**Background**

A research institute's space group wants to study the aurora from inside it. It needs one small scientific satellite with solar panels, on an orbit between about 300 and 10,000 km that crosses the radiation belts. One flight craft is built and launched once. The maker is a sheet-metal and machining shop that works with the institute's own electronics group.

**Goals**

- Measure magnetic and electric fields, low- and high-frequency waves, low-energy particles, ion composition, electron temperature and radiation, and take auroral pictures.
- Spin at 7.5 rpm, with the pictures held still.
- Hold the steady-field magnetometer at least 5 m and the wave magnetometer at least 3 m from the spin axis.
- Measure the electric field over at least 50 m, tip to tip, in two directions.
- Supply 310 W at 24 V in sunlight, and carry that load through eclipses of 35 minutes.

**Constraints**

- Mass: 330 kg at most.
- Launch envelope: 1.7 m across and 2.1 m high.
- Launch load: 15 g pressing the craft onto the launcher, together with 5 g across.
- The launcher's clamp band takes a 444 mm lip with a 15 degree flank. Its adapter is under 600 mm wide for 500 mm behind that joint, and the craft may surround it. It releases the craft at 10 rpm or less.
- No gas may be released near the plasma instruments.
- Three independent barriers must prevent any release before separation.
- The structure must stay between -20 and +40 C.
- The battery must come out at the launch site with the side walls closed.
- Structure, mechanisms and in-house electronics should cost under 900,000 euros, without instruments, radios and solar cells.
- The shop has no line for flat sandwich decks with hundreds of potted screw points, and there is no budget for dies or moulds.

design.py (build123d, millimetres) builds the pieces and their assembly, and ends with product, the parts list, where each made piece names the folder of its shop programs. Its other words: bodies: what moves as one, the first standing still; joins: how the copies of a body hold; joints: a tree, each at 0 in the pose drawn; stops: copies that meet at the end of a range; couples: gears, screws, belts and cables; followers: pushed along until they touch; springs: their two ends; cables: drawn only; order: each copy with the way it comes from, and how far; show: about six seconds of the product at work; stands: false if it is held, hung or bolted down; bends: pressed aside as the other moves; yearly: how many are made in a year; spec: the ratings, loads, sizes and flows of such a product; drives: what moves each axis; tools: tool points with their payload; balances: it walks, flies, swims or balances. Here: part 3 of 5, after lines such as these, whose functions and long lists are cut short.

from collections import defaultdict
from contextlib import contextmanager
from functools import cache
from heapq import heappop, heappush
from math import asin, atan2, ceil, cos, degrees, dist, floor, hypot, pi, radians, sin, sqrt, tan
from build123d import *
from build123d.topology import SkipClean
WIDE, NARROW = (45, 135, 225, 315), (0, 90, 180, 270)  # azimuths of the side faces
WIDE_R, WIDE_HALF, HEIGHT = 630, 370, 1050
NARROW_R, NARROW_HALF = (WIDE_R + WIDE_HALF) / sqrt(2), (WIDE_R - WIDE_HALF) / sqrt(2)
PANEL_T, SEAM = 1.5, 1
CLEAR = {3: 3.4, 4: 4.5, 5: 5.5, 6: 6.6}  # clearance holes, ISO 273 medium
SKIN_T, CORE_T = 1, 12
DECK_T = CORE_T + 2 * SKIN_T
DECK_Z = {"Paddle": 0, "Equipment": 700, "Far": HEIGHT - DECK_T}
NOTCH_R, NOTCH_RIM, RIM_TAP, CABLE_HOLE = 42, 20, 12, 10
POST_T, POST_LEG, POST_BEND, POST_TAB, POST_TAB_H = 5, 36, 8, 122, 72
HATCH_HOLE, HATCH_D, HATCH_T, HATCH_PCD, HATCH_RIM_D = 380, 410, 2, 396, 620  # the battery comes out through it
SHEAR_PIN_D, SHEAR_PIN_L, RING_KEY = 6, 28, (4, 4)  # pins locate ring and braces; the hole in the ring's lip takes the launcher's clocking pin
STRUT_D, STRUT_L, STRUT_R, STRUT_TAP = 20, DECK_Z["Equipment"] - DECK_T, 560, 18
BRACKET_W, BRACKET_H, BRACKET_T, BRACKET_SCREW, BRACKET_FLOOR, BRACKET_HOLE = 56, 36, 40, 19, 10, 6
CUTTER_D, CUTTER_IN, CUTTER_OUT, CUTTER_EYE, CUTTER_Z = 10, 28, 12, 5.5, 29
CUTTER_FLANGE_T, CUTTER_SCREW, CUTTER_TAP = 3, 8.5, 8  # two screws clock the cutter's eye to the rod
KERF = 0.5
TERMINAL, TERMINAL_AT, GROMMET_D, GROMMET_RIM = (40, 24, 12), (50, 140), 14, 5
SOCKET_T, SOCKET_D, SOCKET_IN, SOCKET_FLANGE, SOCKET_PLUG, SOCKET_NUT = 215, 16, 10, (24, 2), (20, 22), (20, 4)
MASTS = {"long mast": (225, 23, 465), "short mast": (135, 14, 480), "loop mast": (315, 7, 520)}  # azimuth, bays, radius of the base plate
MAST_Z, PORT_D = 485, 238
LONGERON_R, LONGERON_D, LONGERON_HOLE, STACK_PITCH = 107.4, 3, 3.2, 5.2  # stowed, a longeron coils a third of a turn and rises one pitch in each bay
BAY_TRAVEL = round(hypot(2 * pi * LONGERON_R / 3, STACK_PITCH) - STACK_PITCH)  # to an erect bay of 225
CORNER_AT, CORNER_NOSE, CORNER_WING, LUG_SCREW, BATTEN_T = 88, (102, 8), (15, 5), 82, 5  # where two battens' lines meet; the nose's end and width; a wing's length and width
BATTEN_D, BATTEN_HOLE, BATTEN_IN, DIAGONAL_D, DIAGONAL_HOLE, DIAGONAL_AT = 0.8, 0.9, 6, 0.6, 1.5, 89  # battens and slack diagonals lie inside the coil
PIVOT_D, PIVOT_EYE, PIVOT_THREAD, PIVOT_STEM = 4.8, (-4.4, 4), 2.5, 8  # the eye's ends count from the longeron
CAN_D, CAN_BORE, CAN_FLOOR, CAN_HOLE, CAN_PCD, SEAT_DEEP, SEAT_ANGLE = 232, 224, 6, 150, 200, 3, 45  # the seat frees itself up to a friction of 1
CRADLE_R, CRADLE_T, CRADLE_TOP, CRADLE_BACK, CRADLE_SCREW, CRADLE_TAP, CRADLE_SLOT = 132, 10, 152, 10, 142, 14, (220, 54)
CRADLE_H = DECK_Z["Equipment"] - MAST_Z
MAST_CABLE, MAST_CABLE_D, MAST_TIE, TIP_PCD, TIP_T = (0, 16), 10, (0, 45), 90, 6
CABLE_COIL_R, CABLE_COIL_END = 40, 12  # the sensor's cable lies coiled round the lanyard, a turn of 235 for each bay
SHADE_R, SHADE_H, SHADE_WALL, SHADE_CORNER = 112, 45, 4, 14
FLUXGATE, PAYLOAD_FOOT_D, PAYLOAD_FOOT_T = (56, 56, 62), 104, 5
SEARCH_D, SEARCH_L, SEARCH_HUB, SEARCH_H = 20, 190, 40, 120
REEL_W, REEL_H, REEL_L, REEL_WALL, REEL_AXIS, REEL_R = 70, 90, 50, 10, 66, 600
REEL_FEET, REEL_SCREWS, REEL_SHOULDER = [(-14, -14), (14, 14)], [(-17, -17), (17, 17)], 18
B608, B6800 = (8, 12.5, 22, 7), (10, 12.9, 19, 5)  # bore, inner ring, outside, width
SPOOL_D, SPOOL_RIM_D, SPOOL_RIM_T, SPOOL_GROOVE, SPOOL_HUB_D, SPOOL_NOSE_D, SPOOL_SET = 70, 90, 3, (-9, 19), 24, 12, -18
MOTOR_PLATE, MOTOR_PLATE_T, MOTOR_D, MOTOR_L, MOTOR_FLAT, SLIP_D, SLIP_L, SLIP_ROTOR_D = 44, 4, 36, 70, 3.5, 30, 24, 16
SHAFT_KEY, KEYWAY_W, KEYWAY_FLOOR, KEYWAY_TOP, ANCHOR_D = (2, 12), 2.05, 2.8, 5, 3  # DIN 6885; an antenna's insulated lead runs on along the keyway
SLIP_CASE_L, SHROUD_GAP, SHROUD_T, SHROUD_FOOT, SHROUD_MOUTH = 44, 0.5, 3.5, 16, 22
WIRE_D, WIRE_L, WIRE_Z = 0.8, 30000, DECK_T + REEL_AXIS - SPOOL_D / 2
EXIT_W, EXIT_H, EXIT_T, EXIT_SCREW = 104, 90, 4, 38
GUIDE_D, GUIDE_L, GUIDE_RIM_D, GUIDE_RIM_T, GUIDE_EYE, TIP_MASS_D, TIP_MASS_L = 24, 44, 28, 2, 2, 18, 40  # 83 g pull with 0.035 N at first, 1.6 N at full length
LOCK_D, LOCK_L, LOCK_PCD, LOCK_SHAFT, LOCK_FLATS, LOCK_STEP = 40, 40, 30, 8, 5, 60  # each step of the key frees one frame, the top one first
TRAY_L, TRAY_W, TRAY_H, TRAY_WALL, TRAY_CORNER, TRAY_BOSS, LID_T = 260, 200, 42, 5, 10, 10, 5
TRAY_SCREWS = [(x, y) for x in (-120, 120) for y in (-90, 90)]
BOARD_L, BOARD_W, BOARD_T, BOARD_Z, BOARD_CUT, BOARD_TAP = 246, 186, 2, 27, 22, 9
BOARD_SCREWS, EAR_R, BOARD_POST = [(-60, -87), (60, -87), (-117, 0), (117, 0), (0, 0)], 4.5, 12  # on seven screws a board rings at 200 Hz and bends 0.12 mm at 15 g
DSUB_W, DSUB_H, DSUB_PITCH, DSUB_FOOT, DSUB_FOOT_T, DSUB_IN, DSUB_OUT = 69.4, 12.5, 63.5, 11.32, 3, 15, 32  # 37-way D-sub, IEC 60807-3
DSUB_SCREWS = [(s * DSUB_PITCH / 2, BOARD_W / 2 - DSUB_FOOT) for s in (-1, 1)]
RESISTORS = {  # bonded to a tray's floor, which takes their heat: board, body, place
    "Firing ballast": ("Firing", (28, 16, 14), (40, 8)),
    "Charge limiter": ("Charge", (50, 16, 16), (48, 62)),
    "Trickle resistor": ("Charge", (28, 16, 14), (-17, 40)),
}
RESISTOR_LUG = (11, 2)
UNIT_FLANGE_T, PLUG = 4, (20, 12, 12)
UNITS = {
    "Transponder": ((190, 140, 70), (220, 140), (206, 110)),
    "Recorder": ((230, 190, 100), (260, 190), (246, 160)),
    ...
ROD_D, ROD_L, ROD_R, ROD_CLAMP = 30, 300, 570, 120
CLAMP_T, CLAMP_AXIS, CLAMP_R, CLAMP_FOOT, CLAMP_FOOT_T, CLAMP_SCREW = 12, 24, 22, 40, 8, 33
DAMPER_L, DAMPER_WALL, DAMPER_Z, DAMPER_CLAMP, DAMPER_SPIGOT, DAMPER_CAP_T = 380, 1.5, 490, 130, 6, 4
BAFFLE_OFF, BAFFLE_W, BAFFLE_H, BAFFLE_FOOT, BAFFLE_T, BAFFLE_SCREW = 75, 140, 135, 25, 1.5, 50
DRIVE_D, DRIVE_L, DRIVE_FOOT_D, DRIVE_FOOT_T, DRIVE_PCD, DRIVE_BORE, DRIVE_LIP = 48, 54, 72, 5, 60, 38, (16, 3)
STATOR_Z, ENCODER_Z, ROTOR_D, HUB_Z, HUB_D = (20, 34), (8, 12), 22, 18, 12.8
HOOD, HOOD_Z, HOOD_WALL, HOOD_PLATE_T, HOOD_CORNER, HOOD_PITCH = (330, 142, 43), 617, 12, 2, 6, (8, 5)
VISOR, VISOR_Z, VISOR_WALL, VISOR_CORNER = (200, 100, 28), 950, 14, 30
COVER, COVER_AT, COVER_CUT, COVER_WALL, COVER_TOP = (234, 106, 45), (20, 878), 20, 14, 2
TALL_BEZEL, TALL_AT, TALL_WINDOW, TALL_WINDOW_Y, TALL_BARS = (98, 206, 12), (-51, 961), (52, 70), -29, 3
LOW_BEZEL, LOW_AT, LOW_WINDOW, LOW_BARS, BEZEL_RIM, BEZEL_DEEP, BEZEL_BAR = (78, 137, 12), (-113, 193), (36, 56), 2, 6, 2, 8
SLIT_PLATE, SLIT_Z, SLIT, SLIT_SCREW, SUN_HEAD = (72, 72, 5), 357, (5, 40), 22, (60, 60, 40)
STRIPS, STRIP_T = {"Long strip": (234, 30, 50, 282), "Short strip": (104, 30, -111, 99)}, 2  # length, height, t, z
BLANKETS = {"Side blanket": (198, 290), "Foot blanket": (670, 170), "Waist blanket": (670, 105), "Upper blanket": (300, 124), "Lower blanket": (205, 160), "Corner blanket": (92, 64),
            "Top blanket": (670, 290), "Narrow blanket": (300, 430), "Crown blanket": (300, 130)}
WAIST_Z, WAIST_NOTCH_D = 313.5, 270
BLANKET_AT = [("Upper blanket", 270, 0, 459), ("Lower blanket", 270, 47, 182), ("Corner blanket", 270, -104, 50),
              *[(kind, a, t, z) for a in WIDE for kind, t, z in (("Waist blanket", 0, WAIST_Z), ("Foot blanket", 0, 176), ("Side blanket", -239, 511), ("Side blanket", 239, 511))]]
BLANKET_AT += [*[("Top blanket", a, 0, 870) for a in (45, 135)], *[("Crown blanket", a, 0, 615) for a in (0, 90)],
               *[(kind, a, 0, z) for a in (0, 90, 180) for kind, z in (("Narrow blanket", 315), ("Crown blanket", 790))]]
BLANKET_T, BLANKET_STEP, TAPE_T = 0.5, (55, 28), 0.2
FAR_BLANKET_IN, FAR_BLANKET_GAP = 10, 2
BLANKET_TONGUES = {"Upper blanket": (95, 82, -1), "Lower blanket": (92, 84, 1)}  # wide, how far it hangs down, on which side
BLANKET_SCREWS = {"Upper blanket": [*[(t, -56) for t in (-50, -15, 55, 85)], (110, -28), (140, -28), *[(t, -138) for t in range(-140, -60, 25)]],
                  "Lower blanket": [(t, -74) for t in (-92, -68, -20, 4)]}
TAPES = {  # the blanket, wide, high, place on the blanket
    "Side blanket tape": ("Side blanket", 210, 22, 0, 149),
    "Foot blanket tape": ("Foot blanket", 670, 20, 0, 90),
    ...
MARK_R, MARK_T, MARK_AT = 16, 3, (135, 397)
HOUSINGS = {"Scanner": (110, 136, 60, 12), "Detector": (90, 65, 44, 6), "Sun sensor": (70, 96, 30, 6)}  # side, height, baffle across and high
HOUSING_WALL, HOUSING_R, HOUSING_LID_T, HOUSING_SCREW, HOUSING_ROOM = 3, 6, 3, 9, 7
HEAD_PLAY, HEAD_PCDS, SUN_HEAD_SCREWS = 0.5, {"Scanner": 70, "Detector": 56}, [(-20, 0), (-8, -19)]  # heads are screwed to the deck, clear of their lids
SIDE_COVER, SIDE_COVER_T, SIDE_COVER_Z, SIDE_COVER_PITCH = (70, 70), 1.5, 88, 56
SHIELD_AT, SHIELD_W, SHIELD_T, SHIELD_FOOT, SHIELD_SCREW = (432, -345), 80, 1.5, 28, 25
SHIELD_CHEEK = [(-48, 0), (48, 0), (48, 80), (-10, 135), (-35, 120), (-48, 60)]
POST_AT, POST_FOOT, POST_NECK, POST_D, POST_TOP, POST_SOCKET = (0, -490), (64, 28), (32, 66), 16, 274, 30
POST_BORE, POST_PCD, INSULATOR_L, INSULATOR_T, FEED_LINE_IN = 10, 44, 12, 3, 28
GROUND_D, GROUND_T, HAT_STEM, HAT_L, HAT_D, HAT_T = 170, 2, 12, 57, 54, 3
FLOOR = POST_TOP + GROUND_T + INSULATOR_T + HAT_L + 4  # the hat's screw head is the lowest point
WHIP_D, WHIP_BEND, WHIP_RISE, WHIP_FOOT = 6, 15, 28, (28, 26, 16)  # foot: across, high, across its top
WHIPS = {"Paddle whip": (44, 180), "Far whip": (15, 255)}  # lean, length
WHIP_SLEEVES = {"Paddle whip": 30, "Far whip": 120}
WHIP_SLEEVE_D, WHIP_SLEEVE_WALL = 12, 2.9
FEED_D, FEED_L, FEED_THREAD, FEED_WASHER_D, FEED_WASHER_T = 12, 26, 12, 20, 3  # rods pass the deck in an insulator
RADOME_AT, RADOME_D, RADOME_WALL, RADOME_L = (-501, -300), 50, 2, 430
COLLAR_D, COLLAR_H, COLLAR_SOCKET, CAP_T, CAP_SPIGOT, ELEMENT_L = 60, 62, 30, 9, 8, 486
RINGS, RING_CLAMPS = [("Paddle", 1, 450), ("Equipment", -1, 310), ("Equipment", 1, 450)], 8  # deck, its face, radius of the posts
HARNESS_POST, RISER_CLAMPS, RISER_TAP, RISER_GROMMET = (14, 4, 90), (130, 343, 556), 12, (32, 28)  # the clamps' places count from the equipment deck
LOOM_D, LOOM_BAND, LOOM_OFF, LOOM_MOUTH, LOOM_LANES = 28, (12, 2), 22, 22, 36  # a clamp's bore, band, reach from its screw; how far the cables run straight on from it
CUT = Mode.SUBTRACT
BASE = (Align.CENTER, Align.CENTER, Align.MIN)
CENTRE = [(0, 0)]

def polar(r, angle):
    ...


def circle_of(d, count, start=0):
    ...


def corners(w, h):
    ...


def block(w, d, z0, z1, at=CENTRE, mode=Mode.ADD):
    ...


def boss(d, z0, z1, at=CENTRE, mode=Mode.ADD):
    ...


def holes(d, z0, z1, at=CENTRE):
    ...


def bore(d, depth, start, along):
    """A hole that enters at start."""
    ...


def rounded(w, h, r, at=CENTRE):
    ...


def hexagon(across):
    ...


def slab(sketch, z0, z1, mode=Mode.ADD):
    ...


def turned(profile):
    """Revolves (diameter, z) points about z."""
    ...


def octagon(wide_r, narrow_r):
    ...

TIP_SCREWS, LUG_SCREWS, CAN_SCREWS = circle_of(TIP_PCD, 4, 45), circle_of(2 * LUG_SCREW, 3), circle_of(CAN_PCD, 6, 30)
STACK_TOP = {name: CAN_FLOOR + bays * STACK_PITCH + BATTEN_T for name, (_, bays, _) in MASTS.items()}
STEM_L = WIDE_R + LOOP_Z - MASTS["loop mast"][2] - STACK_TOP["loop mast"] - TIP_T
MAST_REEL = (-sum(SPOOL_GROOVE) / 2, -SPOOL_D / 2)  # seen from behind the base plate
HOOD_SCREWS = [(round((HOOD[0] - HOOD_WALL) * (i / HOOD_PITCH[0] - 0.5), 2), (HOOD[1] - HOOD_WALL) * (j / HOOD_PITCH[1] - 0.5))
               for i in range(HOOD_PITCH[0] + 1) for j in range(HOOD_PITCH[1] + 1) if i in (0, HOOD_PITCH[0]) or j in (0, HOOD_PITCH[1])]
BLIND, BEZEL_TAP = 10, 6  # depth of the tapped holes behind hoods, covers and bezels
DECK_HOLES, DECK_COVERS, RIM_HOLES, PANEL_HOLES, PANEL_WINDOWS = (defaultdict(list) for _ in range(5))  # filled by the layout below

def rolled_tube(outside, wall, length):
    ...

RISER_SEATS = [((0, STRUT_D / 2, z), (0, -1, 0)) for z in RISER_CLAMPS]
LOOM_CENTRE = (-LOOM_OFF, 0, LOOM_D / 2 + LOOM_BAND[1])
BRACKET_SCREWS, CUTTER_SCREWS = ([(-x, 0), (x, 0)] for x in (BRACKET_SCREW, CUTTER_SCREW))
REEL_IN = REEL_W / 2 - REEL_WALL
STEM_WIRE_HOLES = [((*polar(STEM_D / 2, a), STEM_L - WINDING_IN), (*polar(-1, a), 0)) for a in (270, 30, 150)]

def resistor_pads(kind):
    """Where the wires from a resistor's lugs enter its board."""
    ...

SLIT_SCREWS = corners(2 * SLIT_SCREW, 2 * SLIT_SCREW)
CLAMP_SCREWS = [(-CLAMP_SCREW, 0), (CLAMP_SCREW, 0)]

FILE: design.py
BAFFLE_SCREWS = [(x, 10 - BAFFLE_FOOT) for x in (-BAFFLE_SCREW, BAFFLE_SCREW)]


def make_mirror_baffle():  # what the lens sees past the mirror is black
    with BuildPart() as p:
        with BuildSketch(Plane.YZ):
            for t, mode in ((0, Mode.ADD), (BAFFLE_T, CUT)):
                with Locations((-BAFFLE_H, BAFFLE_H)):
                    RectangleRounded(2 * (BAFFLE_H - t), 2 * (BAFFLE_H - t), 2 * BAFFLE_T - t, mode=mode)
            Rectangle(BAFFLE_FOOT, BAFFLE_H, align=(Align.MAX, Align.MIN), mode=Mode.INTERSECT)
        extrude(amount=BAFFLE_W / 2, both=True)
        holes(CLEAR[4], 0, BAFFLE_T, BAFFLE_SCREWS)
    return p.part


def make_fixed_ring(span):  # the motor's stator, or the encoder's read head
    with BuildPart() as p:
        boss(DRIVE_BORE - 0.04, *span)
        holes(ROTOR_D + 1, *span)
    return p.part


def make_turning_ring(span, hub):  # the motor's rotor, or the encoder's disc
    with BuildPart() as p:
        boss(ROTOR_D, span[0], span[1] - 0.5)
        boss(HUB_D, *hub)
        holes(B6800[0], *hub)
    return p.part


# ---------------------------------------------------------------- hoods, covers and trim on the side faces
HOOD_WINDOW, VISOR_WINDOW = ((w - 2 * wall, h - 2 * wall) for (w, h, _), wall in ((HOOD, HOOD_WALL), (VISOR, VISOR_WALL)))


def make_analyser_hood():
    with BuildPart() as p:
        slab(rounded(*HOOD[:2], HOOD_CORNER), 0, HOOD[2])
        slab(rounded(*HOOD_WINDOW, 12), 0, HOOD[2], CUT)
        holes(3, HOOD[2] - BLIND, HOOD[2], HOOD_SCREWS)
        holes(4, 0, BLIND, corners(*UNITS["Particle analyser"][2]))
    return p.part


HOOD_SLIT = (240, 3)  # the particles' way in


def make_aperture_plate():
    with BuildPart() as p:
        slab(rounded(*HOOD[:2], HOOD_CORNER), 0, HOOD_PLATE_T)
        slab(rounded(*HOOD_SLIT, 1), 0, HOOD_PLATE_T, CUT)
        holes(CLEAR[3], 0, HOOD_PLATE_T, HOOD_SCREWS)
    return p.part


def make_visor():
    with BuildPart() as p:
        slab(rounded(*VISOR[:2], VISOR_CORNER), 0, VISOR[2])
        slab(rounded(*VISOR_WINDOW, VISOR_CORNER - VISOR_WALL), 0, VISOR[2], CUT)
        holes(4, 0, BLIND, corners(*UNITS["Ion spectrometer"][2]))
    return p.part


def make_monitor_cover():  # its thin top is the absorber that only fast particles pass
    with BuildPart() as p:
        with BuildSketch() as s:
            Rectangle(*COVER[:2])
            chamfer(s.vertices(), COVER_CUT)
            fillet(s.vertices(), 10)
        extrude(amount=COVER[2])
        slab(rounded(COVER[0] - 2 * COVER_WALL, COVER[1] - COVER_WALL, 24), 0, COVER[2] - COVER_TOP, CUT)
        holes(4, 0, BLIND, corners(*UNITS["Radiation monitor"][2]))
    return p.part


def bezel_screws(y):
    return [(u, v + y) for u, v in corners(*UNITS["Horizon sensor"][2])]


def bezel(size, window, y, openings):
    high = (window[1] - (openings - 1) * BEZEL_BAR) / openings
    with BuildPart() as p:
        slab(rounded(*size[:2], 4), 0, size[2])
        slab(rounded(size[0] - 2 * BEZEL_RIM, size[1] - 2 * BEZEL_RIM, 4.5), size[2] - BEZEL_DEEP, size[2], CUT)
        slab(rounded(window[0], high, 4.5, [(0, y + (k - (openings - 1) / 2) * (high + BEZEL_BAR)) for k in range(openings)]), 0, size[2], CUT)
        holes(4, 0, BEZEL_TAP, bezel_screws(y))
    return p.part


def make_tall_bezel():
    return bezel(TALL_BEZEL, TALL_WINDOW, TALL_WINDOW_Y, TALL_BARS)


def make_low_bezel():
    return bezel(LOW_BEZEL, LOW_WINDOW, 0, LOW_BARS)


def make_slit_plate():
    with BuildPart() as p:
        slab(rounded(*SLIT_PLATE[:2], 5), 0, SLIT_PLATE[2])
        slab(rounded(*SLIT, 2), 0, SLIT_PLATE[2], CUT)
        holes(CLEAR[4], 0, SLIT_PLATE[2], SLIT_SCREWS)
    return p.part


def plain_sheet(size, thickness):
    with BuildPart() as p:
        slab(rounded(*size[:2], 2), 0, thickness)
    return p.part


def make_long_strip():
    return plain_sheet(STRIPS["Long strip"], STRIP_T)


def make_short_strip():
    return plain_sheet(STRIPS["Short strip"], STRIP_T)


def make_tape(kind):
    return plain_sheet(TAPES[kind][1:], TAPE_T)


def blanket(kind):
    w, h = BLANKETS[kind]
    with BuildPart() as p:
        slab(rounded(w, h, 2), 0, BLANKET_T)
        if kind == "Upper blanket":
            block(2 * BLANKET_STEP[0], 2 * BLANKET_STEP[1], 0, BLANKET_T, [(w / 2, -h / 2)], CUT)
        if kind in BLANKET_TONGUES:
            wide, down, side = BLANKET_TONGUES[kind]
            slab(rounded(wide, 2 * down, 2, [(side * (w - wide) / 2, -h / 2)]), 0, BLANKET_T)
        if kind == "Waist blanket":
            holes(WAIST_NOTCH_D, 0, BLANKET_T, [(0, MAST_Z - WAIST_Z)])
        if kind in BLANKET_SCREWS:
            holes(CLEAR[3], 0, BLANKET_T, BLANKET_SCREWS[kind])
    return p.part


def make_side_blanket():
    return blanket("Side blanket")


def make_foot_blanket():
    return blanket("Foot blanket")


def make_upper_blanket():
    return blanket("Upper blanket")


def make_lower_blanket():
    return blanket("Lower blanket")


def make_waist_blanket():
    return blanket("Waist blanket")


def make_corner_blanket():
    return blanket("Corner blanket")


def make_top_blanket():
    return blanket("Top blanket")


def make_narrow_blanket():
    return blanket("Narrow blanket")


def make_crown_blanket():
    return blanket("Crown blanket")


def make_far_blanket():  # cut round all that stands on the far deck
    with BuildPart() as p:
        with BuildSketch():
            Polygon(*octagon(WIDE_R - FAR_BLANKET_IN, NARROW_R - FAR_BLANKET_IN), align=None)
            Circle(HATCH_RIM_D / 2, mode=CUT)
            for at, w, h in DECK_COVERS["Far", 1]:
                with Locations(Pos(0, 0, -at.position.Z) * at):
                    RectangleRounded(w + 2 * FAR_BLANKET_GAP, h + 2 * FAR_BLANKET_GAP, HOUSING_R, mode=CUT)
        extrude(amount=BLANKET_T)
    return p.part


def make_sight_mark():  # a datum for aligning the sensors
    with BuildPart() as p:
        with BuildSketch() as s:
            RegularPolygon(MARK_R, 3, rotation=270)
            fillet(s.vertices(), 2)
        extrude(amount=MARK_T)
    return p.part


# ---------------------------------------------------------------- sensors and antennas on the decks
def housing_screws(kind):
    pitch = HOUSINGS[kind][0] - 2 * HOUSING_SCREW
    return corners(pitch, pitch)[:2 if kind == "Sun sensor" else 4]  # a sun sensor overhangs the rim


SIDE_COVER_SCREWS = corners(SIDE_COVER_PITCH, SIDE_COVER_PITCH)

def housing(kind):
    side, height = HOUSINGS[kind][:2]
    with BuildPart() as p:
        slab(rounded(side, side, HOUSING_R), 0, height)
        slab(rounded(side - 2 * HOUSING_WALL, side - 2 * HOUSING_WALL, HOUSING_R - HOUSING_WALL), 0, height, CUT)
        for x, z in SIDE_COVER_SCREWS * (kind == "Scanner"):
            bore(3, HOUSING_WALL, (x, -side / 2, SIDE_COVER_Z + z), (0, 1, 0))
    return p.part


def housing_lid(kind):
    side, _, baffle, _ = HOUSINGS[kind]
    with BuildPart() as p:
        slab(rounded(side, side, HOUSING_R), 0, HOUSING_LID_T)
        holes(baffle + 0.4, 0, HOUSING_LID_T)
        holes(CLEAR[4], 0, HOUSING_LID_T, housing_screws(kind))
    return p.part


def head_screws(kind):
    return circle_of(HEAD_PCDS[kind], 3) if kind in HEAD_PCDS else SUN_HEAD_SCREWS


def make_sensor_head(kind):
    side, height, baffle, proud = HOUSINGS[kind]
    with BuildPart() as p:
        boss(side - 2 * HOUSING_ROOM, 0, height - HEAD_PLAY)
        boss(baffle, 0, height + HOUSING_LID_T + proud)
        holes(baffle - 6, height, height + HOUSING_LID_T + proud)
        holes(4, 0, BLIND, head_screws(kind))
    return p.part


def make_scanner_housing():
    return housing("Scanner")


def make_scanner_lid():
    return housing_lid("Scanner")


def make_scanner_cover():
    with BuildPart() as p:
        slab(rounded(*SIDE_COVER, 4), 0, SIDE_COVER_T)
        holes(CLEAR[3], 0, SIDE_COVER_T, SIDE_COVER_SCREWS)
    return p.part


def make_detector_housing():
    return housing("Detector")


def make_detector_lid():
    return housing_lid("Detector")


def make_sun_sensor_housing():
    return housing("Sun sensor")


def make_sun_sensor_lid():
    return housing_lid("Sun sensor")


SHIELD_SCREWS = [(x, 10 - SHIELD_FOOT) for x in (-SHIELD_SCREW, SHIELD_SCREW)]


def make_sun_shield():
    with BuildPart() as p:
        with BuildSketch(Plane.YZ):
            for t, mode in ((0, Mode.ADD), (SHIELD_T, CUT)):
                with Locations((-SHIELD_W, 2 * SHIELD_W)):
                    RectangleRounded(2 * SHIELD_W - 2 * t, 4 * SHIELD_W - 2 * t, 2 * SHIELD_T - t, mode=mode)
        extrude(amount=SHIELD_W, both=True)
        with BuildSketch(Plane.XZ):
            Polygon(*SHIELD_CHEEK, align=None)
        extrude(amount=SHIELD_FOOT, dir=(0, -1, 0), mode=Mode.INTERSECT)
        holes(CLEAR[4], 0, SHIELD_T, SHIELD_SCREWS)
    return p.part


ANTENNA_FOOT = [(POST_FOOT[0], 0), POST_FOOT, (POST_NECK[0], POST_FOOT[1]), (POST_NECK[0] - 4, POST_NECK[1])]
ANTENNA_POST_L = POST_TOP - POST_NECK[1] + POST_SOCKET
HAT = [(HAT_STEM, 0), (HAT_STEM, HAT_L - HAT_T), (HAT_D, HAT_L - HAT_T), (HAT_D, HAT_L)]
POST_SCREWS = circle_of(POST_PCD, 3, 90)
INSULATOR = [(POST_BORE - 0.1, -INSULATOR_L), (POST_BORE - 0.1, 0), (POST_D, 0), (POST_D, INSULATOR_T)]
FEED_SPIGOT = [(FEED_D - 1, 0.5 - DECK_T), (FEED_D - 0.1, 1 - DECK_T), (FEED_D - 0.1, 0)]
WHIP_BASE = [(WHIP_FOOT[0], 0), (WHIP_FOOT[0], WHIP_FOOT[1] / 2), (WHIP_FOOT[2], WHIP_FOOT[1])]
CAP = [(RADOME_D - 2 * RADOME_WALL - 0.1, -CAP_SPIGOT), (RADOME_D - 2 * RADOME_WALL - 0.1, 0), (COLLAR_D, 0), (COLLAR_D, CAP_T - 2), (COLLAR_D - 4, CAP_T)]
COLLAR_FLOOR = COLLAR_H - COLLAR_SOCKET


def make_antenna_foot():
    with BuildPart() as p:
        turned([(0, 0), *ANTENNA_FOOT, (0, POST_NECK[1])])
        holes(POST_BORE, 0, POST_NECK[1])
        holes(POST_D + 0.1, POST_NECK[1] - POST_SOCKET, POST_NECK[1])
        holes(4, 0, BLIND, POST_SCREWS)
    return p.part


def make_antenna_post():
    return rolled_tube(POST_D, (POST_D - POST_BORE) / 2, ANTENNA_POST_L)


def make_hat_insulator():
    with BuildPart() as p:
        turned([(CLEAR[4], -INSULATOR_L), *INSULATOR, (CLEAR[4], INSULATOR_T)])
    return p.part


FEED_LINE_TOP = POST_TOP + GROUND_T - INSULATOR_L


def make_feed_line():  # the hat's screw goes into its centre conductor; its SMA socket stands inside the deck
    with BuildPart() as p:
        boss(POST_BORE - 0.2, -FEED_LINE_IN + 8, FEED_LINE_TOP)
        boss(6.35, -FEED_LINE_IN, 0)
        holes(4, FEED_LINE_TOP - BLIND, FEED_LINE_TOP)
    return p.part


def make_ground_disc():
    with BuildPart() as p:
        boss(GROUND_D, 0, GROUND_T)
        holes(POST_BORE + 0.2, 0, GROUND_T)
    return p.part


def make_antenna_hat():
    with BuildPart() as p:
        turned([(CLEAR[5], 0), *HAT, (CLEAR[5], HAT_L)])
    return p.part


def make_whip_foot():
    with BuildPart() as p:
        turned([(WHIP_D + 0.1, FEED_SPIGOT[0][1]), *FEED_SPIGOT, *WHIP_BASE, (WHIP_D + 0.1, WHIP_FOOT[1])])
    return p.part


def make_feed_washer():
    with BuildPart() as p:
        boss(FEED_WASHER_D, 0, FEED_WASHER_T)
        holes(CLEAR[6], 0, FEED_WASHER_T)
    return p.part


def whip_knee(kind):
    """Where a whip's slanted part begins; it leans toward +x."""
    lean = WHIPS[kind][0]
    return Pos(WHIP_BEND, 0, WHIP_RISE) * Rot(0, lean, 0) * Pos(-WHIP_BEND, 0, 0)


def whip(kind):
    lean, length = WHIPS[kind]
    with BuildPart() as p:
        boss(WHIP_D, -FEED_L, WHIP_RISE)
        revolve(p.faces().sort_by(Axis.Z)[-1], Axis((WHIP_BEND, 0, WHIP_RISE), (0, 1, 0)), lean)
        with Locations(whip_knee(kind)):
            Cylinder(WHIP_D / 2, length, align=BASE)
    return p.part


def make_paddle_whip():
    return whip("Paddle whip")


def make_far_whip():
    return whip("Far whip")


def make_paddle_whip_sleeve():
    return rolled_tube(WHIP_SLEEVE_D, WHIP_SLEEVE_WALL, WHIP_SLEEVES["Paddle whip"])


def make_far_whip_sleeve():
    return rolled_tube(WHIP_SLEEVE_D, WHIP_SLEEVE_WALL, WHIP_SLEEVES["Far whip"])


def make_radome_collar():
    with BuildPart() as p:
        turned([(WHIP_D + 0.1, FEED_SPIGOT[0][1]), *FEED_SPIGOT, (COLLAR_D, 0), (COLLAR_D, COLLAR_H), (WHIP_D + 0.1, COLLAR_H)])
        holes(RADOME_D + 0.2, COLLAR_FLOOR, COLLAR_H)
    return p.part


def make_radome():
    return rolled_tube(RADOME_D, RADOME_WALL, RADOME_L)


def make_radome_cap():
    with BuildPart() as p:
        turned([(0, -CAP_SPIGOT), *CAP, (0, CAP_T)])
        holes(WHIP_D + 0.2, -CAP_SPIGOT, 0)  # steadies the rod's tip
    return p.part


def make_radiator_rod():
    with BuildPart() as p:
        boss(WHIP_D, -FEED_L, ELEMENT_L - FEED_L)
    return p.part


# ---------------------------------------------------------------- standard parts
CAP_HEADS, BUTTON_HEADS, KEYS = {3: 5.5, 4: 7, 5: 8.5, 6: 10}, {3: (5.7, 1.65), 4: (7.6, 2.2)}, {3: 2.5, 4: 3, 5: 4, 6: 5}
NUTS = {3: (5.5, 2.4), 4: (7, 3.2), 5: (8, 4.7), 6: (10, 5.2)}  # ISO 4032: across flats, high


WASHERS = {"Washer M3": (3.2, 7, 0.5), "Washer M4": (4.3, 9, 0.8), "Large washer M5": (5.3, 15, 1.2), "Sealing washer": (4.2, 7.9, 1)}  # bore, outside, thickness


def make_washer(kind):
    inside, outside, thickness = WASHERS[kind]
    return rolled_tube(outside, (outside - inside) / 2, thickness)


def socket(across, z0, z1):
    slab(hexagon(across), z0, z1, CUT)


def make_cap_screw(d, length):
    with BuildPart() as p:
        boss(d, -length, 0)
        boss(CAP_HEADS[d], 0, d)
        socket(KEYS[d], 0.45 * d, d)
    return p.part


def make_button_screw(d, length):
    across, high = BUTTON_HEADS[d]
    with BuildPart() as p:
        turned([(0, -length), (d, -length), (d, 0), (across, 0), (across, high / 4), (d, high), (0, high)])
        socket(KEYS[d] - 0.5, 0.4 * high, high)
    return p.part


def make_set_screw(d, length):
    with BuildPart() as p:
        boss(d, -length, 0)
        socket(d / 2, -d / 2, 0)
    return p.part


def make_pin(d, length, start=0):
    with BuildPart() as p:
        boss(d, start, start + length)
    return p.part


def make_nut(d):
    with BuildPart() as p:
        with BuildSketch():
            RegularPolygon(NUTS[d][0] / 2, 6, major_radius=False)
            Circle(d / 2, mode=CUT)
        extrude(amount=NUTS[d][1])
    return p.part


# ---------------------------------------------------------------- layout: where each copy goes, in the order of assembly
PLACES, BODIES = defaultdict(list), defaultdict(list, bus=[])
JOINS, JOINTS, COUPLES, FOLLOWERS, STOPS, SPRINGS, BENDS, DRIVES, ORDER = ([] for _ in range(9))
STEPS, SCREWS, PORTS, TIE_BRACKETS, WIDE_PANELS, CORDS = [ORDER], {}, {}, {}, {}, []
LOOMS, CLAMPS = defaultdict(set), defaultdict(list)  # the harness's branching points with their neighbours; the mouths of the clamps, by ring and riser
FLIP, TO_X, TO_Y = Rot(0, 180, 0), Rot(0, 90, 0), Rot(-90, 0, 0)  # turn z to -z, to x, to y
OUT, BACK = (0, 0, 1), (0, 0, -1)
STOCK_LENGTHS = (5, 6, 8, 10, 12, 14, 16, 18, 20, *range(25, 70, 5), *range(70, 101, 10))


def point(at, *xyz):
    return [round(v, 3) for v in (at * Pos(*xyz)).position]


def way(at, xyz):
    return [round(v, 5) for v in (at * Pos(*xyz)).position - at.position]


def face(a, t=0, z=0, out=0):
    """On the side face at azimuth a: x to the right, y up, z outward."""
    return Rot(0, 0, a) * Pos((WIDE_R if a in WIDE else NARROW_R) + out, t, FLOOR + z) * Location(Plane.YZ)


def behind(a, t, z):
    return face(a, t, z, -PANEL_T) * FLIP


def on_deck(deck, side, x, y=0, a=0, turn=0):
    """On the upper (1) or lower (-1) face of a deck, at x, y turned to azimuth a; z points away from the deck."""
    return Rot(0, 0, a) * Pos(x, y, FLOOR + DECK_Z[deck] + DECK_T * (side > 0)) * Rot(0, 0, turn) * Rot(0, 0 if side > 0 else 180, 0)


def put(piece, at, body="bus"):
    PLACES[piece].append(at)
    BODIES[body].append(f"{piece}-{len(PLACES[piece])}")
    return BODIES[body][-1]


def step(names, at, come, travel):
    STEPS[-1].append({"put": names, "from": way(at, come), "travel": travel})


def fit(piece, at, come=OUT, travel=40, body="bus", **joins):
    """Places a copy that comes from a direction of its own frame; glue=..., press=... name what it is joined to."""
    name = put(piece, at, body)
    step([name], at, come, travel)
    JOINS.extend([name, other, how] for how, other in joins.items())
    return name


@contextmanager
def aside(name, at, come=OUT, travel=200):
    STEPS.append([])
    yield
    ORDER.append({"group": name, "steps": STEPS.pop()})
    step(["@" + name], at, come, travel)


def screws(at, points, d, grip, reach, body="bus", head="Screw", room=2):
    """Screws through grip, which lies above z = 0, and at most reach into what lies below."""
    length = max(n for n in STOCK_LENGTHS if n <= grip + reach)
    piece = f"{head} M{d}x{length}"
    SCREWS[piece] = f"{'ISO4762' if head == 'Screw' else 'ISO7380'} M{d}x{length}"
    step([put(piece, at * Pos(x, y, grip), body) for x, y in points], at, OUT, length + room)


def nuts(at, points, d, body="bus"):
    names = [put(f"Nut M{d}", at * Pos(x, y), body) for x, y in points]
    step(names, at, OUT, 15)
    return names


def threaded_rods(at, points, d, length, body="bus"):
    """Their upper ends lie at z = 0."""
    SCREWS[f"Stud M{d}x{length}"] = f"ROD M{d}x{length}"
    names = [put(f"Stud M{d}x{length}", at * Pos(x, y), body) for x, y in points]
    step(names, at, OUT, length + 2)
    return names


def rod_cutter(at, hold):
    """A bracket with the cutter that its tie rod passes through. hold screws it down."""
    bracket, cutter = fit("Tie bracket", at), at * Pos(0, BRACKET_H / 2, CUTTER_Z) * TO_Y
    hold()
    fit("Rod cutter", cutter)
    screws(cutter, CUTTER_SCREWS, 3, CUTTER_FLANGE_T, CUTTER_TAP - 1)
    return bracket


def studs(at, points, d, grip, reach):
    """Threaded rods with a nut above grip, where no screw is long enough."""
    length = ceil(grip + reach + NUTS[d][1] + 2)
    rods = threaded_rods(at * Pos(0, 0, length - reach), points, d, length)
    nuts(at * Pos(0, 0, grip), points, d)
    return rods


def deck_holes(deck, at, points, d, side=0):
    DECK_HOLES[deck] += [(*point(at, x, y)[:2], d, side) for x, y in points]


def screws_into_deck(deck, at, points, d, grip):
    deck_holes(deck, at, points, d, round(way(at, OUT)[2]))
    rods = (screws if grip < 20 * d else studs)(at, points, d, grip, SKIN_T + CORE_T - 1)
    JOINS.extend([rod, f"{deck} deck core-1", "glue"] for rod in rods or ())  # thread-locked, so that a nut comes off without its rod


def screws_from_behind(at, points, d, grip, reach, body="bus"):
    screws(at * FLIP, [(-x, y) for x, y in points], d, grip, reach, body)


def screws_through_deck(deck, at, points, d, reach):
    deck_holes(deck, at, points, CLEAR[d])
    screws_from_behind(at, points, d, DECK_T, reach)


def pins_through_deck(deck, at, points, into, grip=0):
    """Their holes are drilled through all layers once the screws are tight."""
    deck_holes(deck, at, points, SHEAR_PIN_D)
    for x, y in points:
        fit("Spring pin 6x28", at * Pos(x, y, SHEAR_PIN_L - DECK_T - grip) * FLIP, travel=SHEAR_PIN_L + 2, press=into)


def covers(deck, at, w, h):
    DECK_COVERS[deck, round(way(at, OUT)[2])].append((at, w, h))


def deck_grommet(deck, at):
    fit("Deck grommet", at, glue=f"{deck} deck core-1")
    deck_holes(deck, at, CENTRE, GROMMET_D)
    covers(deck, at, *[GROMMET_D + GROMMET_RIM] * 2)


def panel_holes(a, t, z, points, d):
    PANEL_HOLES[a] += [(t + x, z + y, d) for x, y in points]


def frame_holes(a, t, z, points, d):
    """Holes through a side panel. Gives those that lie on a deck's rim; the others lie on a corner post."""
    panel_holes(a, t, z, points, CLEAR[d])
    on_rims = {(x, y): deck for x, y in points for deck, low in DECK_Z.items() if low < z + y < low + DECK_T
               and (deck != "Equipment" or abs(t + x) < WIDE_HALF - NOTCH_R)}
    for (x, y), deck in on_rims.items():
        RIM_HOLES[deck].append((point(behind(a, t + x, z + y))[:2], a, d))
    return list(on_rims)


def frame_screws(a, t, z, points, d, grip=0, head="Screw"):
    on_rims = frame_holes(a, t, z, points, d)
    for some, reach in ((on_rims, RIM_TAP - 2), ([p for p in points if p not in on_rims], POST_T + 1.5)):
        if some:
            screws(face(a, t, z), some, d, grip, PANEL_T + reach, head=head)


def port(name, bay, at, *points):
    """A connector, and the way from it into the open bay."""
    PORTS[name] = (bay, [("bus", point(at, *p)) for p in points])


def panel_socket(name, a, t, z):
    fit("Panel socket", face(a, t, z))
    fit("Socket nut", behind(a, t, z))
    panel_holes(a, t, z, CENTRE, SOCKET_D + 0.3)
    port(name, "far" if z > DECK_Z["Equipment"] else "paddle", behind(a, t, z), (0, 0, SOCKET_IN - PANEL_T), (0, 0, 35))


def bay_of(deck, side):
    return "far" if DECK_Z[deck] + side > DECK_Z["Equipment"] else "paddle"


def lace(*points):
    """A run of the harness."""
    for p, q in zip(points, points[1:]):
        LOOMS[p].add(q)
        LOOMS[q].add(p)


def loom_clamp(at):
    """Gives the two ends of the straight run through the clamp."""
    fit("Loom clamp", at)
    return [tuple(point(at * Pos(LOOM_CENTRE), 0, s * LOOM_MOUTH)) for s in (-1, 1)]


def harness_ring(deck, side):
    r = next(r for *where, r in RINGS if where == [deck, side])
    mouths = CLAMPS[deck, side]
    for k in range(RING_CLAMPS):
        at = on_deck(deck, side, r, 0, (k + 0.5) * 360 / RING_CLAMPS, 90 - 90 * side)
        fit("Harness post", at)
        mouths += loom_clamp(at * Pos(0, 0, HARNESS_POST[2]))[::side]
        screws_into_deck(deck, at, CENTRE, 5, HARNESS_POST[2] + LOOM_BAND[1])
    for k in range(1, len(mouths), 2):
        start, end = mouths[k], mouths[(k + 1) % len(mouths)]
        lace(mouths[k - 1], start, tuple((p + q) / 2 for p, q in zip(start, end)), end)


def riser(a, strut):
    """A strut with its clamps, and the grommet through which their cables reach the far bay."""
    with aside(f"strut {a}", strut, travel=40):
        fit("Strut", strut)
        for start, _ in RISER_SEATS:
            at = strut * Location(Plane(start, x_dir=(-1, 0, 0), z_dir=(0, 1, 0)))
            CLAMPS[a] += loom_clamp(at)
            screws(at, CENTRE, 5, LOOM_BAND[1], RISER_TAP - 2)
    screws_through_deck("Equipment", strut, CENTRE, 6, STRUT_TAP - 4)
    above = on_deck("Equipment", 1, *CLAMPS[a][0][:2])
    fit("Riser grommet", above, glue="Equipment deck core-1")
    deck_holes("Equipment", above, CENTRE, RISER_GROMMET[0])
    CLAMPS[a].insert(0, tuple(point(above, 0, 0, HARNESS_POST[2] + LOOM_CENTRE[2])))
    lace(*CLAMPS[a])


def bonded_deck(deck):
    at = on_deck(deck, -1, 0) * FLIP
    lower = fit(f"{deck} deck lower skin", at)
    core = fit(f"{deck} deck core", at * Pos(0, 0, SKIN_T), glue=lower)
    fit(f"{deck} deck upper skin", at * Pos(0, 0, SKIN_T + CORE_T), glue=core)


def electronics(name, boards, deck, side, a, r):
    """One or two trays and a lid on four screws. Connectors face outward in the far bay and inward in the other."""
    bay = bay_of(deck, side)
    at = on_deck(deck, side, r, 0, a, -90 if bay == "far" else 90)
    with aside(name, at, travel=110):
        for k, board in enumerate(boards):
            tray = at * Pos(0, 0, k * TRAY_H)
            case = fit("Tray", tray)
            for kind, (_, body, place) in [item for item in RESISTORS.items() if item[1][0] == board]:
                fit(kind, tray * Pos(*place, TRAY_WALL), glue=case)
                for x, y in resistor_pads(kind):
                    cord(2, "white plastic", *[("bus", point(tray, x, y, z)) for z in (TRAY_WALL + (body[2] + RESISTOR_LUG[1]) / 2, BOARD_Z)])
            card = fit(f"{board} board", tray * Pos(0, 0, BOARD_Z))
            plug = tray * Pos(0, BOARD_W / 2, BOARD_Z + BOARD_T)
            fit("Connector", plug, solder=card)
            screws(tray * Pos(0, 0, BOARD_Z), BOARD_SCREWS, 3, BOARD_T, BOARD_TAP - 2)
            screws(tray * Pos(0, 0, BOARD_Z), DSUB_SCREWS, 3, BOARD_T + DSUB_FOOT_T, BOARD_TAP - 1)
            port((name, k), bay, plug, (0, DSUB_OUT, DSUB_H / 2), (0, DSUB_OUT + 30, DSUB_H / 2))
        fit("Tray lid", at * Pos(0, 0, len(boards) * TRAY_H))
    screws_into_deck(deck, at, TRAY_SCREWS, 5, len(boards) * TRAY_H + LID_T)
    covers(deck, at, TRAY_L, TRAY_W)
    if len(boards) > 1:  # supply and command bus from board to board; the firing boards share the bus alone
        link = [(8, BOARD_W / 2 + DSUB_OUT + out, BOARD_Z + BOARD_T + DSUB_H / 2 + k * TRAY_H) for out, k in ((0, 0), (22, 0), (22, 1), (0, 1))]
        cord(5, "white plastic", *rounded_way([("bus", (at * Pos(*p)).position) for p in link], 5))


def unit_port(name, kind, bay, at):
    (_, d, h), *_ = UNITS[kind]
    port(name, bay, at, (0, -d / 3, h + PLUG[2]), (0, -d / 3, h + PLUG[2] + 16))


def deck_unit(piece, kind, deck, at):
    """A bought unit on a deck."""
    unit_port(fit(piece, at), kind, bay_of(deck, way(at, OUT)[2]), at)
    screws_into_deck(deck, at, corners(*UNITS[kind][2]), 4, UNIT_FLANGE_T)
    covers(deck, at, *UNITS[kind][1])


def panel_unit(outer, kind, a, t, z, y=0, window=None, depth=BLIND):
    """A hood, cover or bezel outside a panel, screwed through it to the sensor behind."""
    at, pattern = behind(a, t, z + y), corners(*UNITS[kind][2])
    fit(outer, face(a, t, z))
    fit(kind, at)
    screws(at, pattern, 4, UNIT_FLANGE_T, PANEL_T + depth - 1)
    panel_holes(a, t, z + y, pattern, CLEAR[4])
    PANEL_WINDOWS[a].append((t, z + y, *window))
    unit_port((outer, a), kind, "far" if z > DECK_Z["Equipment"] else "paddle", at)


def blankets(a, panel):
    """The blankets of a side face, with their taped seams."""
    for kind, _, t, z in [b for b in BLANKET_AT if b[1] == a]:
        film = fit(kind, face(a, t, z), glue=panel)
        for tape, (_, _, _, x, y) in [item for item in TAPES.items() if item[1][0] == kind]:
            fit(tape, face(a, t + x, z + y, BLANKET_T), glue=film)
        if points := BLANKET_SCREWS.get(kind):
            panel_holes(a, t, z, points, CLEAR[3])
            screws(face(a, t, z), points, 3, BLANKET_T, PANEL_T + NUTS[3][1] + 2, head="Button screw")
            nuts(behind(a, t, z), [(-x, y) for x, y in points], 3)


def deck_sensor(name, kind, deck, at, colour="", lead=(0, 0), head=None, onward=()):
    side, height = HOUSINGS[kind][:2]
    fit(head or f"{kind} head", at)
    screws_through_deck(deck, at, head_screws(kind), 4, BLIND - 2)
    covers(deck, at, side, side)
    with aside(f"housing {name}", at, travel=height + 30):
        fit(f"{kind} housing{colour}", at)
        if kind == "Scanner":
            wall = at * Pos(0, -side / 2, SIDE_COVER_Z) * Rot(90, 0, 0)
            fit(f"Scanner cover{colour}", wall)
            screws(wall, SIDE_COVER_SCREWS, 3, SIDE_COVER_T, HOUSING_WALL + 2, head="Button screw")
    fit(f"{kind} lid{colour}", at * Pos(0, 0, height))
    screws_into_deck(deck, at, housing_screws(kind), 4, height + HOUSING_LID_T)
    deck_grommet(deck, at * Pos(*lead, -DECK_T) * FLIP)
    port(name, deck.lower(), at, (*lead, 0), (*lead, -60), *onward)


def fed(name, insulator, element, deck, at, sleeve=False):
    """A rod glued in its insulator passes the deck; the nut that holds it is its terminal."""
    with aside(f"{element} {len(PLACES[element]) + 1}", at, travel=FEED_L + 5):
        rod = fit(element, at)
        foot = fit(insulator, at, BACK, FEED_L + COLLAR_H, glue=rod)
        if sleeve:
            fit(f"{element} sleeve", at * whip_knee(element) * Pos(0, 0, 4), travel=WHIPS[element][1], glue=rod)
    inside = at * Pos(0, 0, -DECK_T) * FLIP
    fit("Feed washer", inside)
    nuts(inside * Pos(0, 0, FEED_WASHER_T), CENTRE, 6)
    deck_holes(deck, at, CENTRE, FEED_D)
    covers(deck, at, *[WHIP_FOOT[0] if sleeve else COLLAR_D] * 2)
    port(name, deck.lower(), at, (0, 0, -FEED_L), (0, 0, -60), (0, 40, -80))
    return foot


def turnstile(deck, side, centre, r, start):
    for k, (x, y) in enumerate(circle_of(2 * r, 4, start)):
        at = on_deck(deck, side, centre[0] + x, centre[1] + y, turn=start + 90 * k + 180 * (side > 0))
        fed((f"{deck} whip", k), "Whip foot", f"{deck} whip", deck, at, sleeve=True)


def bearing(size, at, come, travel, body):
    names = [put(f"Bearing {size} outer ring", at), put(f"Bearing {size} inner ring", at, body)]
    step(names, at, come, travel)
    return names


def reel(name, at, bay, hold, antenna=False):
    """The spool that pays out the slide called name. hold screws the frame down."""
    body, axis = f"{name} reel", at * Pos(0, 0, REEL_AXIS) * Location(Plane.YZ)
    frame = fit("Reel frame", at)
    hold()
    JOINS.append([bearing(608, axis * Pos(0, 0, REEL_IN), BACK, REEL_W, body)[0], frame, "press"])
    with aside(f"{name} spool", axis, (0, 1, 0), 80):
        fit("Antenna spool" if antenna else "Spool", axis, body=body)
        if antenna:
            fit("Spool shroud", axis, BACK, REEL_W, glue=frame)
    with aside(f"{name} motor", axis, BACK, REEL_W + SLIP_L):
        motor = [put("Reel motor", axis), put("Reel motor shaft", axis, body)]
        step(motor, axis, OUT, 10)
        fit("Shaft key", axis, (1, 0, 0), 10, body, glue=motor[1])
    screws_from_behind(axis * Pos(0, 0, -REEL_W / 2), REEL_SCREWS, 4, MOTOR_PLATE_T, REEL_WALL - 1)
    fit("Set screw M4x8", axis * Pos(0, MOTOR_FLAT + 8, SPOOL_SET) * TO_Y, body=body)
    step([put("Slip ring", axis), put("Slip ring rotor", axis, body)], axis, OUT, SLIP_L)
    screws(axis * Pos(0, 0, REEL_W / 2), REEL_SCREWS, 4, MOTOR_PLATE_T, REEL_WALL - 1)
    JOINTS.append({"name": body, "type": "hinge", "on": "bus", "moves": body, "at": point(axis), "axis": way(axis, OUT)})
    COUPLES.append({"follows": body, "drive": name, "ratio": 360 / (pi * (SPOOL_D + WIRE_D)), "cable": True})
    DRIVES.append({"joint": name, "by": motor, "rated": 55, "peak": 110, "speed": 20, "brake": True})
    end = -REEL_W / 2 - MOTOR_PLATE_T - MOTOR_L
    port((name, "motor"), bay, axis, (0, 0, end), (0, 0, end - 16))
    port((name, "slip ring"), bay, axis, (0, 0, REEL_W / 2 + SLIP_CASE_L), (0, 0, REEL_W / 2 + SLIP_CASE_L + 20))
    return body, axis * Pos(0, 0, sum(SPOOL_GROOVE) / 2)


def slide(name, body, at, travel):
    # The body comes right out of its canister or guide and hangs on its longerons or wire. The reel's end switch stops it at full length
    JOINTS.append({"name": name, "type": "slide", "on": "bus", "moves": body, "at": point(at), "axis": way(at, OUT), "range": [0, travel], "comes_out": True})


def cord(d, finish, *through):
    CORDS.append({"d": d, "finish": finish, "through": [list(p) for p in through]})


def rounded_way(route, d):
    """Straight runs between the route's points, joined by bends."""
    through = []
    for (body, p), (next_body, q) in zip(route, route[1:]):
        heading, trim = (q - p).normalized(), min(4 * d, 0.45 * (q - p).length)
        ends = (body, p + heading * trim * bool(through)), (next_body, q - heading * trim * (q is not route[-1][1]))
        through += [[b, [round(v, 2) for v in at], [round(v, 4) for v in heading]] for b, at in ends]
    return through


def lattice(bodies, levels):
    """Three rods of pultruded S-glass, bonded in the pivots' eyes, and crossed aramid cords that are potted in the corners' holes.
    The cords are set 0.5 short of the erect bay's 270.5, so that the battens stay bowed and keep 2.5 N in each."""
    middles = [level * Pos(0, 0, BATTEN_T / 2) for level in levels]
    for start in (0, 120, 240):
        eyes = [middle * Rot(0, 0, start + 120 * k) * Pos(LONGERON_R, 0) for k, middle in enumerate(middles)]
        cord(LONGERON_D, "white plastic", *[(body, point(eye), way(eye, (0, 1, 3 * STACK_PITCH / (2 * pi * LONGERON_R)))) for body, eye in zip(bodies, eyes)])
    for k in range(len(levels) - 1):
        for turn in (0, 120, 240):
            for s in (-1, 1):
                ends = [(bodies[k + n], point(middles[k + n] * Rot(0, 0, turn + 120 * s * n), DIAGONAL_AT, s * (0.5 - n) * CORNER_NOSE[1])) for n in (0, 1)]
                cord(DIAGONAL_D, "white plastic", *ends)


def batten_frame(level, body):
    """Three corners on three battens, each corner with its pivot."""
    turns = [level * Rot(0, 0, a) for a in (0, 120, 240)]
    rods, fittings = [], []
    for turn in turns:
        fittings.append(fit("Batten corner", turn, (1, 0, 0), 20, body))
        fit("Longeron pivot", turn * Pos(LONGERON_R, 0, BATTEN_T / 2) * Location(Plane.YZ), travel=PIVOT_STEM + 2, body=body)
    for turn in turns:  # a batten is sprung into its sockets
        rods.append(fit("Batten", turn * Rot(0, 0, 60) * Pos(CORNER_AT / 2, 0, BATTEN_T / 2) * TO_Y, (-1, 0, 0), 20, body))
    JOINS.extend([rod, fittings[k - n], "glue"] for k, rod in enumerate(rods) for n in (0, 2))


def coiled_cable(name, bodies, at):
    """The way of the sensor's cable from the tip down to the base."""
    count, low, high = 6 * (len(bodies) - 1), CABLE_COIL_END, STACK_TOP[name] - CABLE_COIL_END
    turns = [(bodies[round(k / 6)], point(at, *polar(CABLE_COIL_R, 120 + 60 * k), low + (high - low) * k / (count - 1))) for k in reversed(range(count))]
    return [(name, point(at, *MAST_CABLE, high)), *turns, *[("bus", point(at, *MAST_CABLE, z)) for z in (low, -150)]]

def mast(name):
    """A coilable lattice in its canister. The longerons push it out and the lanyard holds it back; each batten goes with its share of their length.
    Three longerons, bent 1.4 %, push with 26 N and the spin adds 7; the reel holds 55. Where a bay's battens resist most, with 14 N, the longerons push with 20."""
    a, bays, r = MASTS[name]
    at, deep = face(a, 0, MAST_Z, r - WIDE_R), STACK_TOP[name] + SEAT_DEEP
    bodies = ["bus", *[f"{name} bay {k}" for k in range(1, bays)], name]
    levels = [at * Pos(0, 0, CAN_FLOOR + k * STACK_PITCH) for k in range(bays + 1)]
    tip = at * Pos(0, 0, STACK_TOP[name])
    top = tip * Pos(0, 0, TIP_T)
    with aside(name, at, (0, -1, 0), 250):
        base = fit("Mast base", at)
        for side in (at, at * Pos(0, 0, -CRADLE_T) * FLIP):
            fit("Cable bush", side * Pos(*MAST_CABLE), glue=base)
        can = fit(f"{name.capitalize()} canister", at)
        screws_from_behind(at, CAN_SCREWS, 4, CRADLE_T, CAN_FLOOR)
        fit("Mast cradle", at * Pos(0, 0, deep - CRADLE_BACK), glue=can)
        for k, (body, level) in enumerate(zip(bodies, levels)):
            with aside(f"{name} batten {k}", level, travel=deep):
                batten_frame(level, body)
            if k:
                slide(body, body, at, k * BAY_TRAVEL)
        COUPLES.extend({"follows": bodies[k], "drive": name, "ratio": k / bays, "cable": True} for k in range(1, bays))
        screws_from_behind(levels[0], LUG_SCREWS, 3, CRADLE_T + CAN_FLOOR, BATTEN_T - 0.5)
        with aside(f"{name} tip", at, travel=40):
            plate = fit("Mast tip", tip, body=name)
            fit("Cable bush", tip * Pos(*MAST_CABLE) * FLIP, body=name, glue=plate)
            fit("Washer M4", tip * FLIP, body=name)  # clamps the lanyard's eye
            screws_from_behind(tip, CENTRE, 4, WASHERS["Washer M4"][2], TIP_T - 0.5, name)
        screws(tip, LUG_SCREWS, 3, TIP_T, BATTEN_T - 0.5, name)
        grip = PAYLOAD_FOOT_T
        if name == "long mast":
            fit("Sensor shade", top, body=name)
            fit("Fluxgate", top * Pos(0, 0, SHADE_WALL), travel=SHADE_H, body=name)
            grip += SHADE_WALL
        elif name == "short mast":
            fit("Search coils", top, body=name)
        else:
            with aside("loop stem", top, travel=40):
                stem = fit("Loop stem", top, body=name)
                for start, along in STEM_WIRE_HOLES:
                    fit("Lead bush", top * Location(Plane(start, z_dir=along)) * FLIP, body=name, glue=stem)
        screws(top, TIP_SCREWS, 4, grip, TIP_T + 1, name, room=SEARCH_H)
        lock = at * Pos(*MAST_TIE, -CRADLE_T) * FLIP  # a tie rod holds the tip in its seat through launch
        bracket = rod_cutter(lock, lambda: screws(lock, BRACKET_SCREWS, 4, BRACKET_FLOOR, CRADLE_T - 1))
        threaded_rods(lock * Pos(0, 0, CUTTER_Z - KERF), CENTRE, 4, floor(CUTTER_Z - KERF + CRADLE_T + STACK_TOP[name] + TIP_T), name)
        threaded_rods(lock * Pos(0, 0, BRACKET_T + 6), CENTRE, 4, BRACKET_T + 6 - CUTTER_Z)
        JOINS.append([*nuts(lock * Pos(0, 0, BRACKET_T), CENTRE, 4), bracket, "glue"])  # staked, so that the cut end stays
        over = BRACKET_H / 2 + CUTTER_OUT
        port((name, "cutter"), "paddle", lock, (0, over, CUTTER_Z), (0, over + 15, CUTTER_Z), (0, over + 15, 150))
        back = at * Pos(0, 0, -CRADLE_T) * FLIP * Pos(*MAST_REEL)
        spool, groove = reel(name, back, "paddle", lambda: screws(back, REEL_FEET, 5, REEL_WALL, CRADLE_T - 1))
    hanger = at * Pos(0, CRADLE_H) * Rot(90, 0, 0)
    screws_through_deck("Equipment", hanger, [(x, y - CRADLE_T / 2) for x in (-CRADLE_SCREW, CRADLE_SCREW) for y in (0, deep - CRADLE_BACK)], 5, CRADLE_TAP - 2)
    lattice(bodies, levels)
    cord(WIRE_D, "black plastic", (spool, point(groove, SPOOL_D / 2 + WIRE_D, 0, 0)), ("bus", point(at, 0, 0, -CRADLE_T - 20), way(at, OUT)), (name, point(tip, 0, 0, -4.8), way(at, OUT)))
    plug = STEM_L - LOCK_L if name == "loop mast" else SHADE_WALL * (name == "long mast")
    PORTS[name] = ("paddle", [(name, point(top, *MAST_CABLE, plug)), *coiled_cable(name, bodies, at)])
    return top


def wire_reel(k, a):
    at = on_deck("Paddle", 1, REEL_R, sum(SPOOL_GROOVE) / 2, a, -90)
    spool, groove = reel(f"wire {k + 1}", at, "paddle", lambda: screws_into_deck("Paddle", at, REEL_FEET, 5, REEL_WALL), antenna=True)
    covers("Paddle", at, REEL_W, REEL_L)
    exit_at = face(a, 0, WIRE_Z, EXIT_T + GUIDE_RIM_T - TIP_MASS_L)
    cord(WIRE_D, "copper", (spool, point(groove, 0, -SPOOL_D / 2 - WIRE_D, 0)),
         *[(body, point(exit_at, 0, 0, z), way(exit_at, OUT)) for body, z in (("bus", -15), (f"wire {k + 1}", TIP_MASS_L / 2))])
    keyway, rotor = KEYWAY_FLOOR + WIRE_D * 0.7, REEL_W / 2 + SLIP_L - 6 - sum(SPOOL_GROOVE) / 2
    splice = SPOOL_D / 2 - 2 * ANCHOR_D  # the bare wire is soldered to a PTFE-insulated lead and potted in the drum, 25 mm from the shaft
    lead_in = [(keyway, 0, rotor), (keyway, 0, 0), (splice, 0, 0)]
    inner_end = [(splice, 0, 0), *[(*polar(SPOOL_D / 2 + WIRE_D, -turn), 0) for turn in range(0, 91, 15)]]
    for finish, route in (("white plastic", lead_in), ("copper", inner_end)):
        cord(WIRE_D, finish, *rounded_way([(spool, (groove * Pos(*p)).position) for p in route], WIRE_D))


def clamped(piece, at, spacing, hold):
    """A rod or tube along y in two clamps."""
    clamps = [at * Pos(0, y) for y in (-spacing, spacing)]
    for clamp in clamps:
        fit("Tube clamp", clamp)
        hold(clamp)
    piece(at * Pos(0, 0, CLAMP_AXIS) * TO_Y)
    for clamp in clamps:
        fit("Set screw M4x8", clamp * Pos(0, 0, CLAMP_AXIS + ROD_D / 2 + 8))


def damper(at):
    with aside("damper", at, travel=DAMPER_L):
        tube = fit("Damper tube", at)
        for end in (at, at * FLIP):
            fit("Damper screen", end * Pos(0, 0, DAMPER_L / 6), travel=DAMPER_L / 2, glue=tube)
        for end in (at, at * FLIP):
            fit("Damper cap", end * Pos(0, 0, DAMPER_L / 2), glue=tube)
            fill = end * Pos(0, 0, DAMPER_L / 2 + DAMPER_CAP_T)
            fit("Sealing washer", fill)
            screws(fill, CENTRE, 4, WASHERS["Sealing washer"][2], 9)


def damper_screws(clamp):
    y = point(clamp)[2] - FLOOR
    panel_holes(45, 0, y, CLAMP_SCREWS, CLEAR[5])
    screws_from_behind(clamp, CLAMP_SCREWS, 5, PANEL_T, CLAMP_FOOT_T + NUTS[5][1] + 2)
    nuts(clamp * Pos(0, 0, CLAMP_FOOT_T), CLAMP_SCREWS, 5)
